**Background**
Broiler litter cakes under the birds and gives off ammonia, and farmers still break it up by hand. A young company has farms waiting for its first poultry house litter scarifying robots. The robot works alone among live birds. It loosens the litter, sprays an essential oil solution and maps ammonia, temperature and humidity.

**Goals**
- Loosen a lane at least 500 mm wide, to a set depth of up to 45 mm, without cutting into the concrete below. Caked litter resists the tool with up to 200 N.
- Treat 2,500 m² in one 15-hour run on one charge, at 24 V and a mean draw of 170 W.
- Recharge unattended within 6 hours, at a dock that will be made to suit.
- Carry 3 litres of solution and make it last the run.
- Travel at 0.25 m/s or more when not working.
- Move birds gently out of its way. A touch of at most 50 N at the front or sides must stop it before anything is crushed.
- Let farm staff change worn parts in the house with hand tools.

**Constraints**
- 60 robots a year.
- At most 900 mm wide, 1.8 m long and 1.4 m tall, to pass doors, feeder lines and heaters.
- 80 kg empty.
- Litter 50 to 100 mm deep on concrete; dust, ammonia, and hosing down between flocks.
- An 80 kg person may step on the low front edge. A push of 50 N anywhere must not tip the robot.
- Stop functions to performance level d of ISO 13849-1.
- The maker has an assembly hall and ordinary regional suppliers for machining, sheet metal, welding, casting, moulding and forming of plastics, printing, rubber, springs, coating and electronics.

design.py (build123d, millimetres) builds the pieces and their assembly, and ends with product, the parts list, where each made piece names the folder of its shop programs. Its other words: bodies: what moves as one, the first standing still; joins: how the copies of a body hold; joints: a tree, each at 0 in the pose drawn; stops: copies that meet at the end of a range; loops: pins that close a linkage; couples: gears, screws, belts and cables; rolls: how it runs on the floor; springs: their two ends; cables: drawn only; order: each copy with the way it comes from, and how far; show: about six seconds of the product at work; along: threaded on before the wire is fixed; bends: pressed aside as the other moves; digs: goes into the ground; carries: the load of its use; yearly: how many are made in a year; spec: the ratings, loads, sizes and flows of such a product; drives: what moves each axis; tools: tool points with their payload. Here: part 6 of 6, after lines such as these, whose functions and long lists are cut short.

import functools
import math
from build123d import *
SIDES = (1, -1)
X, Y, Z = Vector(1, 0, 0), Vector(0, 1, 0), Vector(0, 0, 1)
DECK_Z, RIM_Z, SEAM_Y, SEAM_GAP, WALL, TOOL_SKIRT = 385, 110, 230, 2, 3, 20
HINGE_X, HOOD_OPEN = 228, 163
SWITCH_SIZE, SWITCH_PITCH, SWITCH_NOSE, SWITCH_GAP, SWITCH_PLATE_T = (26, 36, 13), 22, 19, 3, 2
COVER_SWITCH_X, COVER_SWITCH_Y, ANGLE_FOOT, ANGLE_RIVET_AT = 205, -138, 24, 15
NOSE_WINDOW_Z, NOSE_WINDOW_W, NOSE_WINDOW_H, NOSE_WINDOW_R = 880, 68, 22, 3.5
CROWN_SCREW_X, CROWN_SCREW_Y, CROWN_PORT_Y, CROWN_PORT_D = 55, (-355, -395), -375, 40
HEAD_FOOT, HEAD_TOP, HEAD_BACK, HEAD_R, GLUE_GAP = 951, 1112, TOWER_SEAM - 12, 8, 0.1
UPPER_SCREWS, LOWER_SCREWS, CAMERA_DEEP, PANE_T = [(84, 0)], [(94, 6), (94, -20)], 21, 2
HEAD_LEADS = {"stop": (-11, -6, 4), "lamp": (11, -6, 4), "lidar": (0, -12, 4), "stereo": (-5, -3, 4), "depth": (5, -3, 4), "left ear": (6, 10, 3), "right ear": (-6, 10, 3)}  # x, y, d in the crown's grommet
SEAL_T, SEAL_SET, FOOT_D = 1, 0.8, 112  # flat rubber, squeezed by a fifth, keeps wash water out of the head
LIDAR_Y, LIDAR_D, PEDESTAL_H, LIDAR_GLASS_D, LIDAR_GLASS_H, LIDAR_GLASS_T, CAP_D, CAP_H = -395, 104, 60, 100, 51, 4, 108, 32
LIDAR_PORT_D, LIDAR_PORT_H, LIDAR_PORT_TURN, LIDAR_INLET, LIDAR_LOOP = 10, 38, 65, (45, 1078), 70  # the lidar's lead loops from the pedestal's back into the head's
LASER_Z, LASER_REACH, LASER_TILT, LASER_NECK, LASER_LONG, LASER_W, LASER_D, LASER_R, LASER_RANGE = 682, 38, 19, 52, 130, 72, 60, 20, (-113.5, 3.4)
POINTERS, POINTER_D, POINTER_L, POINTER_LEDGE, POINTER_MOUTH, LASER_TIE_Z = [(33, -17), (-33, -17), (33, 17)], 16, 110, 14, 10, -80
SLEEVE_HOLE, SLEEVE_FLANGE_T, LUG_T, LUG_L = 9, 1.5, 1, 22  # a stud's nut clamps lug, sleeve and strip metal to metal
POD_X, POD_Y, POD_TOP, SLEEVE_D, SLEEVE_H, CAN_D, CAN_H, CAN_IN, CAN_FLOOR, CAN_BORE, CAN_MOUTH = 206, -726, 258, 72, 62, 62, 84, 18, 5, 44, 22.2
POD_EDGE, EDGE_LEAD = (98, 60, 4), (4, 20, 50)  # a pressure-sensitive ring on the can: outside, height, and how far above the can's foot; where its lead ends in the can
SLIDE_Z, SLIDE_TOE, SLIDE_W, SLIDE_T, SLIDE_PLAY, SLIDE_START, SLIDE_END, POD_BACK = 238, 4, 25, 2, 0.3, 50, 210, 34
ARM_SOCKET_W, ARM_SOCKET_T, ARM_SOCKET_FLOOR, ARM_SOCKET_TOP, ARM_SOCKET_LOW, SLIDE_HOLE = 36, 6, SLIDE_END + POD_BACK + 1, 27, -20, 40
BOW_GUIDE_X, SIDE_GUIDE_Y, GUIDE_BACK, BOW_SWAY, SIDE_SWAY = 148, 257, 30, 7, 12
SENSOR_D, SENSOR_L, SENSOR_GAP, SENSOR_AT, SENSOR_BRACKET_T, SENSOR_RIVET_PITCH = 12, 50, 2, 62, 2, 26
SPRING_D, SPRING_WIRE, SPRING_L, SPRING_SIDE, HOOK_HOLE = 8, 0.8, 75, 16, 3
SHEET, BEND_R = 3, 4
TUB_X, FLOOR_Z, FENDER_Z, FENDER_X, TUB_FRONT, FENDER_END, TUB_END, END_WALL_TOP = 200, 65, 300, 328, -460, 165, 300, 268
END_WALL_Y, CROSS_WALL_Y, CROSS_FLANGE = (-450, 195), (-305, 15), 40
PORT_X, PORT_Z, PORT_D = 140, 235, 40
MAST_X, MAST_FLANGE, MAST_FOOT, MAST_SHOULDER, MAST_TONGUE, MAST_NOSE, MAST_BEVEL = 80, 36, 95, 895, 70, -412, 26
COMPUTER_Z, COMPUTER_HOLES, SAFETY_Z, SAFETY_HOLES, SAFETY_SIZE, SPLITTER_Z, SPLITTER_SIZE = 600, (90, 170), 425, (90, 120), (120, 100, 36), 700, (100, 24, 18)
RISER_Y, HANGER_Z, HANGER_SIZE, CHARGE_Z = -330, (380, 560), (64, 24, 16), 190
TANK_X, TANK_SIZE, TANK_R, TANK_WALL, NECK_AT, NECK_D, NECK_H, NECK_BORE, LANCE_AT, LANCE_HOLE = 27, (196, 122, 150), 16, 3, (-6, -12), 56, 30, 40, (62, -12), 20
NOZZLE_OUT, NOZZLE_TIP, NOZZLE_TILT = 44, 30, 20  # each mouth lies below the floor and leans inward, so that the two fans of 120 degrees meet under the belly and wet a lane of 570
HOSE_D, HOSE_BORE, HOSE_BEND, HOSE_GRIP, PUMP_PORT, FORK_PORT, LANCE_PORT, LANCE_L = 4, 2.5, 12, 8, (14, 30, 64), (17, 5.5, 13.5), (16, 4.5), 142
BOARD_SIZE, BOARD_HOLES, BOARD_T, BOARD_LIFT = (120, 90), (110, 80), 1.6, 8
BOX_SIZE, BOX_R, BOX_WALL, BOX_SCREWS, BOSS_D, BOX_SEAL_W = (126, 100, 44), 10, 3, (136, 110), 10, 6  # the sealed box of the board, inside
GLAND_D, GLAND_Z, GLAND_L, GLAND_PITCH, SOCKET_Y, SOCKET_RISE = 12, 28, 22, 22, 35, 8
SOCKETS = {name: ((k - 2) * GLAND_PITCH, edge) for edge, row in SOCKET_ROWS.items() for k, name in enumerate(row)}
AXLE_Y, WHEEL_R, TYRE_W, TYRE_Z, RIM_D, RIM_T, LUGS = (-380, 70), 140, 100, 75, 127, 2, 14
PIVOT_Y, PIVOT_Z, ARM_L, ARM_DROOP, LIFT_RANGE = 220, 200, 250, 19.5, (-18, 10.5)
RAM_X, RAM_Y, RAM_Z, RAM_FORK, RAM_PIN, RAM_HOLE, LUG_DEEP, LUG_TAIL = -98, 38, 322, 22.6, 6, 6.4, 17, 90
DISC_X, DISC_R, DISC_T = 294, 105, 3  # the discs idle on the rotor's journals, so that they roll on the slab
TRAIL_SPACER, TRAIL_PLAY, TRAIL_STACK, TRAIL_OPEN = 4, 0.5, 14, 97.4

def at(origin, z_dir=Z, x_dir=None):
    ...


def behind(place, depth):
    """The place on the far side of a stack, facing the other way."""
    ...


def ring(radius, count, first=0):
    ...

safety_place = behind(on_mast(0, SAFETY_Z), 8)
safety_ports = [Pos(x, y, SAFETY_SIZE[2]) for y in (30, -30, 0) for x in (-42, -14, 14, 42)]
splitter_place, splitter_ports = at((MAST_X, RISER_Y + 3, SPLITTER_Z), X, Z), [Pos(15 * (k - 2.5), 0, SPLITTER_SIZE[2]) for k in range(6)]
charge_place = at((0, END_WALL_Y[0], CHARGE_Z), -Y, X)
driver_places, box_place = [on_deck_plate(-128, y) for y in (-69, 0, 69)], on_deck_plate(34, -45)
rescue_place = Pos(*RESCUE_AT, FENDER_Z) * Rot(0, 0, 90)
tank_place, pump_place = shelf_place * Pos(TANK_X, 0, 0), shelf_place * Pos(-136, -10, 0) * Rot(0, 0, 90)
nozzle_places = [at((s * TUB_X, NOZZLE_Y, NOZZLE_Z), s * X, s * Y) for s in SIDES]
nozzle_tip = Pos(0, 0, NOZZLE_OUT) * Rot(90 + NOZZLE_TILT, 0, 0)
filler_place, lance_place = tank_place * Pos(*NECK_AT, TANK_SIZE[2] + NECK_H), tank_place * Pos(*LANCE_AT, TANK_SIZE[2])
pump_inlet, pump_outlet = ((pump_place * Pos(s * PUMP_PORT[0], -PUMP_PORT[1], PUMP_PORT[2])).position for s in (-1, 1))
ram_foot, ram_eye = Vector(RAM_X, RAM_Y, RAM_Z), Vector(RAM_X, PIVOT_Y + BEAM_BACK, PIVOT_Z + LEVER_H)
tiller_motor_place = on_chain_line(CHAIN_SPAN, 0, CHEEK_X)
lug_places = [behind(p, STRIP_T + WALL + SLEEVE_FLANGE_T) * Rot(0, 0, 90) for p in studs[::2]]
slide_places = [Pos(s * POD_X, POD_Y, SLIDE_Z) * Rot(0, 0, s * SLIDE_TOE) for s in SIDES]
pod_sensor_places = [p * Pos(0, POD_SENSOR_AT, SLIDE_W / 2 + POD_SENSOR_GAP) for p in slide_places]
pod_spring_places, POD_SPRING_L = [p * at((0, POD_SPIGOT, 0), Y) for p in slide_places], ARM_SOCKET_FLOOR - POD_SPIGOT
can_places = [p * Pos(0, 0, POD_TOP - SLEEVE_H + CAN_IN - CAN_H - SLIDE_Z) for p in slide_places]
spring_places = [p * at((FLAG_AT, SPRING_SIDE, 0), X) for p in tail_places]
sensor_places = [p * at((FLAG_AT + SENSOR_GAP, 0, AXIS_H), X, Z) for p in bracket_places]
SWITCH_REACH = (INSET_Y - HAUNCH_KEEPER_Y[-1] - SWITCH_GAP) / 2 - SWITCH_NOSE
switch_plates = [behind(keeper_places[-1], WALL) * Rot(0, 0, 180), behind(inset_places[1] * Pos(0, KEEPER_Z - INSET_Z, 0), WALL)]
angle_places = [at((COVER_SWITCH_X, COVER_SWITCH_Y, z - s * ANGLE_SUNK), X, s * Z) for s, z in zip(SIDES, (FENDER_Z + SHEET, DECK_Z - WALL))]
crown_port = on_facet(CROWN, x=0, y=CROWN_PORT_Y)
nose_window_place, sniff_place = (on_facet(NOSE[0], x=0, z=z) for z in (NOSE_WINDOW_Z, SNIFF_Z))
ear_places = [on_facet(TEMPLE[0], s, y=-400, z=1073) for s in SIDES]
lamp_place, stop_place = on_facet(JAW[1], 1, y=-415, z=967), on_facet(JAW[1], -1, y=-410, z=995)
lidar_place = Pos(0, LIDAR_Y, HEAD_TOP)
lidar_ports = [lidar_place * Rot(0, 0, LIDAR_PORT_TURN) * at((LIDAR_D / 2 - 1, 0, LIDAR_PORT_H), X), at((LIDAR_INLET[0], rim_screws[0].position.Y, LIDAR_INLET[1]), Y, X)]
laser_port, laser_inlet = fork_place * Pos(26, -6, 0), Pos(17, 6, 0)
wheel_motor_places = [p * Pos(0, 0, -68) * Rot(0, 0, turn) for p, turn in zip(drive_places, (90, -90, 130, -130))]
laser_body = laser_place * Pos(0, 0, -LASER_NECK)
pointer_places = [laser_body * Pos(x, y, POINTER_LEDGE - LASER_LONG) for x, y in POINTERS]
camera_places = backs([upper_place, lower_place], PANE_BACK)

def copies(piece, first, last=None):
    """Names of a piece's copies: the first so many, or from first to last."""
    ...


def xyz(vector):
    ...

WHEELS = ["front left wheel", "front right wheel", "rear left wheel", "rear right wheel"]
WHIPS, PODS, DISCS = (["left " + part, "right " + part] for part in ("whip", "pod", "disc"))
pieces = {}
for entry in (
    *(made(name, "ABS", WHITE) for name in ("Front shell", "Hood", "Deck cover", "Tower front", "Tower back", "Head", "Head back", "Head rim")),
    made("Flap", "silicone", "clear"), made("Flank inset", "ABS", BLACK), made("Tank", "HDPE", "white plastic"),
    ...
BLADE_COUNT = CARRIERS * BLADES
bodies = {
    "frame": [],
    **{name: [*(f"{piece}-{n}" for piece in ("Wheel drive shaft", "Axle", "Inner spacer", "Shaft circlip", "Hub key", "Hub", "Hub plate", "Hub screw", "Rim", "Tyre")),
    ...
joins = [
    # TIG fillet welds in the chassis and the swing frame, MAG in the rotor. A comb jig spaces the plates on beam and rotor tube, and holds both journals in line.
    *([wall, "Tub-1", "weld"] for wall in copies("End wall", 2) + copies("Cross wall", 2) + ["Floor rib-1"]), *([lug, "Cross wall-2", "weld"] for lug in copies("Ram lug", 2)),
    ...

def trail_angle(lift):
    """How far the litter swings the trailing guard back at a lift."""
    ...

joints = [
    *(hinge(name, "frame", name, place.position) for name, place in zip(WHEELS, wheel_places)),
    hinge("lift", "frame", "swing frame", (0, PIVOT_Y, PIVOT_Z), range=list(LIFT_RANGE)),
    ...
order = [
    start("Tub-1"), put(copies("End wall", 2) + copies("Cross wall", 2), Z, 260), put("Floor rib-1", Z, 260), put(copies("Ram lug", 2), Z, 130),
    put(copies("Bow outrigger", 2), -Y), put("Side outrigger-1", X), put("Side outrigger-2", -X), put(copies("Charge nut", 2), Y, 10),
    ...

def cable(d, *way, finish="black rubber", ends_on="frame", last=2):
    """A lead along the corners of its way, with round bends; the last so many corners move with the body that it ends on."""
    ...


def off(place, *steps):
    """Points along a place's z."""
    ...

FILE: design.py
def plug(name, out):
    """A socket of the control board, and its lead's way through the gland to the first corner outside."""
    x, edge = SOCKETS[name]
    return [(box_place * Pos(x, edge * y, z)).position for y, z in ((SOCKET_Y, BOARD_LIFT + BOARD_T + SOCKET_RISE), (SOCKET_Y, GLAND_Z), (BOX_SIZE[1] / 2 + BOX_WALL + GLAND_L + out, GLAND_Z))]


def up_the_mast(name, out, x, top):
    """From a gland at the front of the board's box, past the mast and up through the hangers beside it."""
    way = plug(name, out)
    return [*way, (x, way[-1].Y, way[-1].Z), (x, RISER_Y, way[-1].Z), (x, RISER_Y, top)]


def safety_port(k, out=26):
    return off(safety_place * safety_ports[k], 10, 10 + out)


def down_to_deck(k, x, z):
    """From a socket of the safety controller, down through a hanger and back under the tower."""
    mouth, corner = safety_port(k)
    return [mouth, corner, (x, corner.Y, corner.Z), (x, RISER_Y, corner.Z), (x, RISER_Y, z), (x, -284, z)]


def from_splitter(k, x):
    mouth, corner = off(splitter_place * splitter_ports[k], 6, x - MAST_X - SPLITTER_SIZE[2])
    return [mouth, corner, (x, -372, corner.Z)]


def through_crown(lead):
    """A lead's way through its own hole in the crown's grommet."""
    return off(crown_port * Pos(*HEAD_LEADS[lead][:2]), -55, 40)


def from_computer(x, lead):
    return [(x, -335, COMPUTER_Z + 75), (x, -335, 760), *through_crown(lead)]


def driver(k, x, y):
    return (driver_places[k] * Pos(x, y, 17)).position


def motor_socket(place, d, length):
    return place * at((d / 2 + 8, 0, -length / 2), X)


wheel_sockets = [motor_socket(p, 57, 66) for p in wheel_motor_places]
tiller_socket = motor_socket(tiller_motor_place * Pos(0, 0, -85), 80, 100)
FRONT_WALL, BRAKE_X = END_WALL_Y[0], TUB_X - SHEET - 149
RED_LEAD = "red rubber"
LEADS = (RED_LEAD, "black rubber")

# Rails
#   BATTERY  25.6 V from the pack, through the 60 A fuse and the isolator, 10 mm2; 60 A peak. The branch fuse box hangs behind the isolator.
#   CHARGE   25 A from the four bow contacts (two plus, two minus, 4 mm2) through the charge guard, whose diode keeps them dead off the dock, and the 40 A branch fuse, 6 mm2.
#   DRIVE    BATTERY behind the contactor: two wheel drivers (4 x 6 A peak) and the tiller driver (15 A peak). TOOLS precharges it through 10 ohms, half a second before the contactor closes.
#   CONTROL  BATTERY through the 7.5 A branch fuse, 2 x 1.5 mm2: computer 0.8 A, safety controller, air sensor, lamps; 5 V and 3.3 V from the board's converters for its gates and controller.
#   TOOLS    CONTROL behind the board's relay: actuator 2.5 A, whips 2 x 1 A (limited to 1.65), pump 0.5 A in pulses, lasers 0.2 A.
#   RESCUE   BATTERY, or a service battery on the release box's inlet, which then feeds CONTROL too, so that the lift raises the tiller. Its key puts 24 V straight on the four brakes, past the drivers.
#   USB      5 V from the computer: lidar and both cameras, 0.4 A each.
# The safety controller reads emergency stop, hood and cover switches, the bumper's and the pods' sensors, the pods' edges and the actuator's position switch on two channels each, and the contactor's mirror contact before each start.
#   Stop button, hood or deck cover: it takes the drivers' torque off, which sets the brakes, and drops the contactor and the board's relay.
#   Bumper or pod: it takes the drivers' torque off. After a second at rest, with the tiller raised and still, the robot may back 60 along its track, at 0.03 m/s and with 120 N at most; it never reverses otherwise.
#   Position switch: the tiller's driver has torque only from lift 0 down, where the trailing guard reaches the litter. The wheel drivers' limited speed holds turns to 9 degrees a second.
# Wheel motors: phases, encoder and 24 V brake in one hybrid cable each, to the wheel drivers. Tiller motor: phases and Hall sensors, to its driver.
# Actuator: H-bridge and potentiometer input. Whips: a current-limiting bridge each, whose shunt the controller reads; it switches a whip off after a second at the limit.
# Pump, lamps and lasers: MOSFET outputs, the last two by way of the splitter. Level switch: input.
# CAN runs from the computer through the board and the safety controller to the drivers; the air sensor has the computer's second port.
cables = [
    cable(7, (-60, -32, 278), (-60, -32, 329), (-30, -80, 329), (-1, -80, 329), finish=RED_LEAD),  # battery to fuse
    cable(7, (41, -80, 329), (122, -80, 329), finish=RED_LEAD),  # fuse to isolator
    cable(7, (165, -123, 325), (165, -140, 325), (180, -166, 359), (180, -184, 359), finish=RED_LEAD),  # isolator to contactor
    *(cable(6, (176, -212, 359), (140, -212 + 8 * k, 359), (-20, end.Y, 359), (-48, end.Y, 359), (-48, end.Y, end.Z), end, finish=RED_LEAD) for k in range(3) for end in [driver(k, 55, 22)]),
    *(cable(6, (60, -32, 278), (60, -32, 370), (x, -50, 370), (x, end.Y, 370), (x, end.Y, end.Z), end) for k in range(3) for x, end in [(-56 + 7 * k, driver(k, 55, -22) + Z * 6)]),
    cable(6, (144, -123, 325), (144, -160, 325), finish=RED_LEAD), cable(6, (66, -32, 278), (66, -32, 345), (110, -60, 345), (116, -178, 345), (137, -178, 358), (137, -178, 333)),  # to the branch fuse box
    cable(6, *plug("supply", 14), (106, -106, 322), (112, -138, 322), (130, -138, 322), (130, -160, 322)),
    cable(4, *plug("precharge", 16), (56, -104, 364), (140, -190, 368), (176, -212, 361), finish=RED_LEAD),
    cable(5, *down_to_deck(7, 130, 345), (180, -284, 330), (180, -225, 330)),  # contactor's coil and mirror contact
    cable(5, *down_to_deck(4, -104, 326), driver(0, 24, -31)),  # the drivers' safety inputs and CAN, which run on from one to the next
    *(cable(5, driver(k, -55, 22), driver(k, -74, 22), driver(k + 1, -74, -22), driver(k + 1, -55, -22)) for k in range(2)),
    cable(7, driver(0, 40, -31), driver(0, 40, -62), (96, -291, 345), (96, -380, 345), wheel_sockets[0]),
    cable(7, driver(0, -12, -31), (-140, -380, 320), (-96, -380, 240), wheel_sockets[1]),
    *(cable(7, driver(2, x, 31), (-128 + x, -8, 320), *more, (s * PORT_X, -8, PORT_Z), (s * PORT_X, 44, PORT_Z), socket)
      for s, x, more, socket in ((1, 40, [(PORT_X, -8, 340)], wheel_sockets[2]), (-1, -12, [], wheel_sockets[3]))),
    cable(8, driver(1, 55, -8) + Z * 10, (-45, -158, 330), (-45, -30, 345), (PORT_X, -10, 372), (PORT_X, 70, 325), (PORT_X, 150, PORT_Z), (PORT_X, 262, PORT_Z), (170, 268, 345), *off(tiller_socket, 40, 0),
          ends_on="swing frame"),
    cable(5, *plug("actuator", 16), (12, -104, 350), (-55, 10, 350), (-55, 52, 345), (RAM_X + 22, 52, 345), ends_on="actuator"),
    cable(4, *plug("pump", 14), (-10, -106, 356), (-40, -60, 356), (-166, -20, 345), (-166, 107, 330), (-166, 107, 237)),
    cable(4, *plug("level", 16), (34, -104, 356), (89, 30, 368), *off(lance_place, 28, 9)),
    *(cable(4, *plug(f"{name} whip", 14), (s * 118, -284, 316), (s * 118, -340, 316), (s * PORT_X, -415, PORT_Z + 10), (s * PORT_X, FRONT_WALL - 22, PORT_Z + 10),
            (s * PORT_X, FRONT_WALL - 22, SLIDE_Z - 60), slide * Pos(0, ARM_SOCKET_FLOOR + 20, -60), slide * Pos(0, ARM_SOCKET_FLOOR + 20, 0), *off(slide, 0, POD_TOP - 33 - SLIDE_Z), ends_on=f"{name} pod")
      for name, s, slide in zip(("left", "right"), SIDES, slide_places)),  # the loop takes up the pod's travel
    *(cable(3, *off(safety_place * safety_ports[2] * Pos(1.7 * s, 0, 0), 10, 74), (s * 150, -440, 345), slide * Pos(EDGE_LEAD[0], ARM_SOCKET_FLOOR + 20, 52), slide * Pos(EDGE_LEAD[0], ARM_SOCKET_FLOOR + 20, 0),
            slide * Pos(EDGE_LEAD[0], EDGE_LEAD[1], 0), can * Pos(*EDGE_LEAD), ends_on=f"{name} pod")
      for name, s, slide, can in zip(("left", "right"), SIDES, slide_places, can_places)),  # the pods' edges, in series in one plug
    *(cable(4, *safety_port(k, 52), (s * 158, -425, 330), (s * 147, -425, PORT_Z + 8), (s * 147, FRONT_WALL - 45, PORT_Z + 8), (s * 160, FRONT_WALL - 50, 330), *off(sensor, SENSOR_L + 28, SENSOR_L))
      for s, k, sensor in zip(SIDES, (11, 8), pod_sensor_places)),
    cable(4, *down_to_deck(10, 138, 354), (200, -284, 354), (COVER_SWITCH_X + 8, -250, 332), angle_places[0] * Pos(SWITCH_REACH + 10, SWITCH_SIZE[1] / 2, 8)),  # cover switch
    cable(4, *down_to_deck(9, -116, 350), (-110, 20, 350), (-110, 52, 350), ends_on="actuator"),  # the actuator's position switch
    cable(6, rescue_place * Pos(-35, -10, 30), (-226, 30, 330), (-190, 6, 374), (100, -20, 374), (128, -110, 374), (132, -200, 374), (132, -200, 333)),  # brake release, from the branch fuse box
    cable(4, rescue_place * Pos(-35, -16, 16), (-220, 34, 316), (-180, 30, 330), (-130, 2, 320), (-130, -8, 228), (-130, 44, 228), (-BRAKE_X, 44, 186), (-BRAKE_X, AXLE_Y[1] - 18, WHEEL_R + 24)),
    cable(4, rescue_place * Pos(-35, 6, 16), (-242, 35, 316), (-275, 5, 316), (-275, -300, 316), (-170, -350, 316), (-BRAKE_X, AXLE_Y[0], 230), (-BRAKE_X, AXLE_Y[0], WHEEL_R + 30)),
    *(cable(4, *((s * BRAKE_X, y - reach, WHEEL_R) for s, reach in ((-1, 30), (-1, 47), (1, 47), (1, 30)))) for y in AXLE_Y),  # from each right brake to the left one
    *(cable(5, lug * Pos(LUG_L, 0, 3.35), lug * Pos(LUG_L + 20, 0, 3.35), lug * Pos(LUG_L + 30, 0, 30), *off(terminal, 70, 32), finish=lead)
      for s, lead in zip(SIDES, LEADS) for terminal in [charge_place * Pos(s * 17.5, 0, 0)] for lug in lug_places if s * lug.position.X > 0),
    *(cable(6, (x, FRONT_WALL - 16, CHARGE_Z + 25), (x, FRONT_WALL - 16, z + 20), (100, FRONT_WALL - 44, z), (PORT_X - 6, FRONT_WALL - 40, z), (PORT_X - 6, -415, z),
            (137 + 4 * s, -350, 314), (137 + 4 * s, -262, 314), (137 + 4 * s, -230, 324), finish=lead) for s, lead in zip(SIDES, LEADS) for x, z in [(17.5 * s, PORT_Z - 3 + 4 * s)]),
    cable(5, *up_the_mast("safety", 30, 96, SAFETY_Z + 50), (96, -385, SAFETY_Z + 50), *safety_port(3)[::-1]),
    cable(4, *down_to_deck(0, -132, 312), (-208, -284, 312), (-208, 180, 312), (-346, 200, 322), (-346, 217, 216), (-370, 217, 196), switch_plates[0] * Pos(SWITCH_REACH + 6, SWITCH_SIZE[1] / 2, 8)),  # hood switch
    *(cable(4, *safety_port(k, 40), (s * 148, -410, 330), (s * 148, -415, PORT_Z), (s * 148, FRONT_WALL - 60, PORT_Z), sensor * Pos(60, 0, SENSOR_L + 14), *off(sensor, SENSOR_L + 14, SENSOR_L))
      for s, k, sensor in zip(SIDES, (6, 5), sensor_places)),
    cable(4, *safety_port(1), (-110, -385, 480), (-110, RISER_Y, 520), (-110, RISER_Y, 815), (-110, -372, 860), *through_crown("stop"), *off(stop_place, -70, SEAL_SET - 44)),
    cable(6, *up_the_mast("computer", 24, 106, 490), (106, -365, 500), (30, -365, 500), (30, -335, 500), (30, -335, COMPUTER_Z - 75)),
    cable(4, (54, -335, COMPUTER_Z + 75), (54, -335, 740), (40, -390, 826), *off(behind(sniff_place, WALL), 60, 30)),
    cable(5, *up_the_mast("lights", 18, 116, 590), *off(splitter_place * at((0, 0, 13), -X), SPLITTER_SIZE[0] / 2 + 30, SPLITTER_SIZE[0] / 2)),
    cable(4, *from_splitter(5, 120), (120, -372, 860), *through_crown("lamp"), *off(lamp_place, -60, SEAL_SET - 34)),
    cable(4, *from_splitter(4, 126), (126, -385, 820), (30, -400, NOSE_WINDOW_Z), *off(behind(nose_window_place, WALL), 50, 12)),
    *(cable(3, *from_splitter(k, 120), *off(laser_port * ring(2.2, 4)[k], -30, 26), *more, *off(end, lift, 0), ends_on="laser", finish="blue rubber")
      for k, (end, lift, more) in enumerate(((pointer_places[0] * Pos(0, 0, POINTER_L), 30, []), (pointer_places[2] * Pos(0, 0, POINTER_L), 26, []), (laser_body * laser_inlet * Pos(0, 0, -28), 45, []),
                                             (pointer_places[1] * Pos(0, 0, POINTER_L), 24, [laser_body * Pos(20, -24, 26)])))),
    cable(4, *from_computer(0, "lidar"), *off(lidar_ports[1], -45, LIDAR_LOOP), lidar_ports[1] * Pos(0, 0, LIDAR_LOOP) * Pos(0, LIDAR_INLET[1] - HEAD_TOP - LIDAR_PORT_H, 0), *off(lidar_ports[0], 40),
          *off(lidar_place, LIDAR_PORT_H, PEDESTAL_H)),
    *(cable(4, *from_computer(x, lead), *off(place, CAMERA_DEEP + 30, CAMERA_DEEP)) for x, lead, place in zip((-20, 20), ("stereo", "depth"), camera_places)),
    *(cable(3, *from_computer(s * 40, lead), (s * 6, CROWN_PORT_Y + 10, 1030), *off(ear, -45, -14)) for s, lead, ear in zip(SIDES, ("left ear", "right ear"), ear_places)),
]

product = {
    "name": "Poultry house litter scarifying robot",
    "yearly": 60,
    "pieces": pieces, "bodies": bodies, "joins": joins, "joints": joints, "order": order, "cables": cables,
    # The actuator's pin stays at the front end of the levers' slots, where the tiller's weight keeps it
    "loops": [{"between": ["actuator rod", "swing frame"], "at": xyz(ram_eye), "axis": xyz(X)}],
    "couples": [{"follows": "rotor", "drive": "tiller motor", "between": ["Sprocket-2", "Sprocket-1"], "belt": "Chain-1"}],
    "stops": [{"joint": "hood", "at": 0, "between": ["Hood-1", "Hood buffer-1"]}, {"joint": "hood", "at": HOOD_OPEN, "between": ["Hood-1", "Deck cover-1"]},
              *({"joint": "laser aim", "at": end, "between": ["Laser housing-1", "Tower front-1"]} for end in LASER_RANGE),
              *({"joint": "bumper", "at": end, "between": ["Guide roller-1", "Bow outrigger-1"]} for end in (0, GUIDE_BACK)),
              *(stop for n, (name, side) in enumerate(zip(PODS, ("Left", "Right")), 1) for stop in (
                  {"joint": name, "at": 0, "between": [f"Pod slide-{n}", f"Pod stop screw-{n}"]}, {"joint": name, "at": POD_BACK, "between": [f"Pod head-{n}", f"{side} whip arm-1"]})),
              {"joint": "trailing guard", "at": 0, "between": ["Trailing guard-1", "Cheek-1"]}, {"joint": "trailing guard", "at": TRAIL_OPEN, "between": ["Trailing guard-1", "Hood-1"]}],
    "bends": [["Flap-1", "Trailing guard-1"]],
    "springs": [*({"copy": f"Bumper spring-{n}", "from": ["bumper", xyz(place.position)], "to": ["frame", xyz((place * Pos(0, 0, SPRING_L)).position)]} for n, place in enumerate(spring_places, 1)),
                *({"copy": f"Pod spring-{n}", "from": [pod, xyz(place.position)], "to": ["frame", xyz((place * Pos(0, 0, POD_SPRING_L)).position)]} for n, (pod, place) in enumerate(zip(PODS, pod_spring_places), 1))],
    "drives": [*({"joint": name, "by": [f"Wheel reducer-{n}", f"Wheel drive shaft-{n}"], "rated": 24, "peak": 40, "speed": 120, "brake": True} for n, name in enumerate(WHEELS, 1)),
               {"joint": "lift", "by": ["Lift actuator-1", "Lift actuator rod-1"], "rated": 74, "peak": 88, "speed": 5, "brake": True},  # 750 N on an arm of 99 to 126; its self-locking screw stands as the brake
               {"joint": "tiller motor", "by": ["Tiller reducer-1", "Tiller drive shaft-1"], "rated": 24.5, "peak": 35, "speed": 516},
               *({"joint": name, "by": [f"Whip motor-{n}", f"Whip motor shaft-{n}"], "rated": 0.9, "peak": 1.5, "speed": 660} for n, name in enumerate(WHIPS, 1))],
    "rolls": {"along": [0, -1, 0], "wheels": [[name, f"Tyre-{n}"] for n, name in enumerate(WHEELS, 1)]},
    "digs": [*copies("Blade", BLADE_COUNT), *copies("Floor disc", 2), *copies("Cheek", 2), "Chain case-1"],
    "show": [{"move": {"hood": 100, "lift": LIFT_RANGE[1], "left whip": 360, "right whip": -360}, "seconds": 1.5},
             {"move": {"lift": 0, "left whip": 720, "right whip": -720}, "seconds": 0.7},
             *({"move": {"lift": lift, "trailing guard": trail_angle(lift), "tiller motor": 360 * k, **{disc: -360 * k for disc in DISCS}, "left whip": 720 + 180 * k, "right whip": -720 - 180 * k}, "seconds": 0.4, "steady": True}
               for k, lift in enumerate((-2, -6, -12), 1)),
             {"move": {"roll": 400, "tiller motor": 2520, **{disc: round(math.degrees(400 / DISC_R)) - 2520 for disc in DISCS}, "left whip": 2160, "right whip": -2160}, "seconds": 2.5, "steady": True},
             {"move": {"hood": 0}, "seconds": 1.2}],
    "tools": [{"on": "Tank-1", "at": xyz((tank_place * Pos(0, 0, TANK_SIZE[2] / 2)).position), "payload_kg": 3}],
    "carries": [{"on": ["Tank-1"], "newtons": 30}],
    # Mean draw at the working pace of 0.09 m/s: tiller 86 W (7.9 N m in dry litter; the 20 N m are for a cake), wheels 30, computer 20, sensors 8, whips 8, brakes held off 8,
    # controls and contactor 7, lasers 3. That is 170 W, and 95 % of the pack's 2690 Wh last 15 h.
    # The pump gives a stroke every 65 of travel, 83 a minute or 3.3 ml/min, so that the lane is wetted without a break and the tank's 3 litres last as long.
    "spec": {"grams": 80000, "size": [800, None, 1255], "volts": 24, "watts": 170, "run_hours": 15, "loads": [{"joint": "tiller motor", "newton_metres": 20}],
             "flows": [{"of": "water", "in": xyz(lance_place.position + Z * (2 - LANCE_L)), "out": xyz(pump_inlet - Z * 6), "bore": 2},
                       *({"of": "water", "bar": 6, "in": xyz(pump_outlet - Z * 6), "out": xyz((nozzle * nozzle_tip * Pos(0, 0, NOZZLE_TIP - 2)).position), "bore": 2} for nozzle in nozzle_places)]},
}
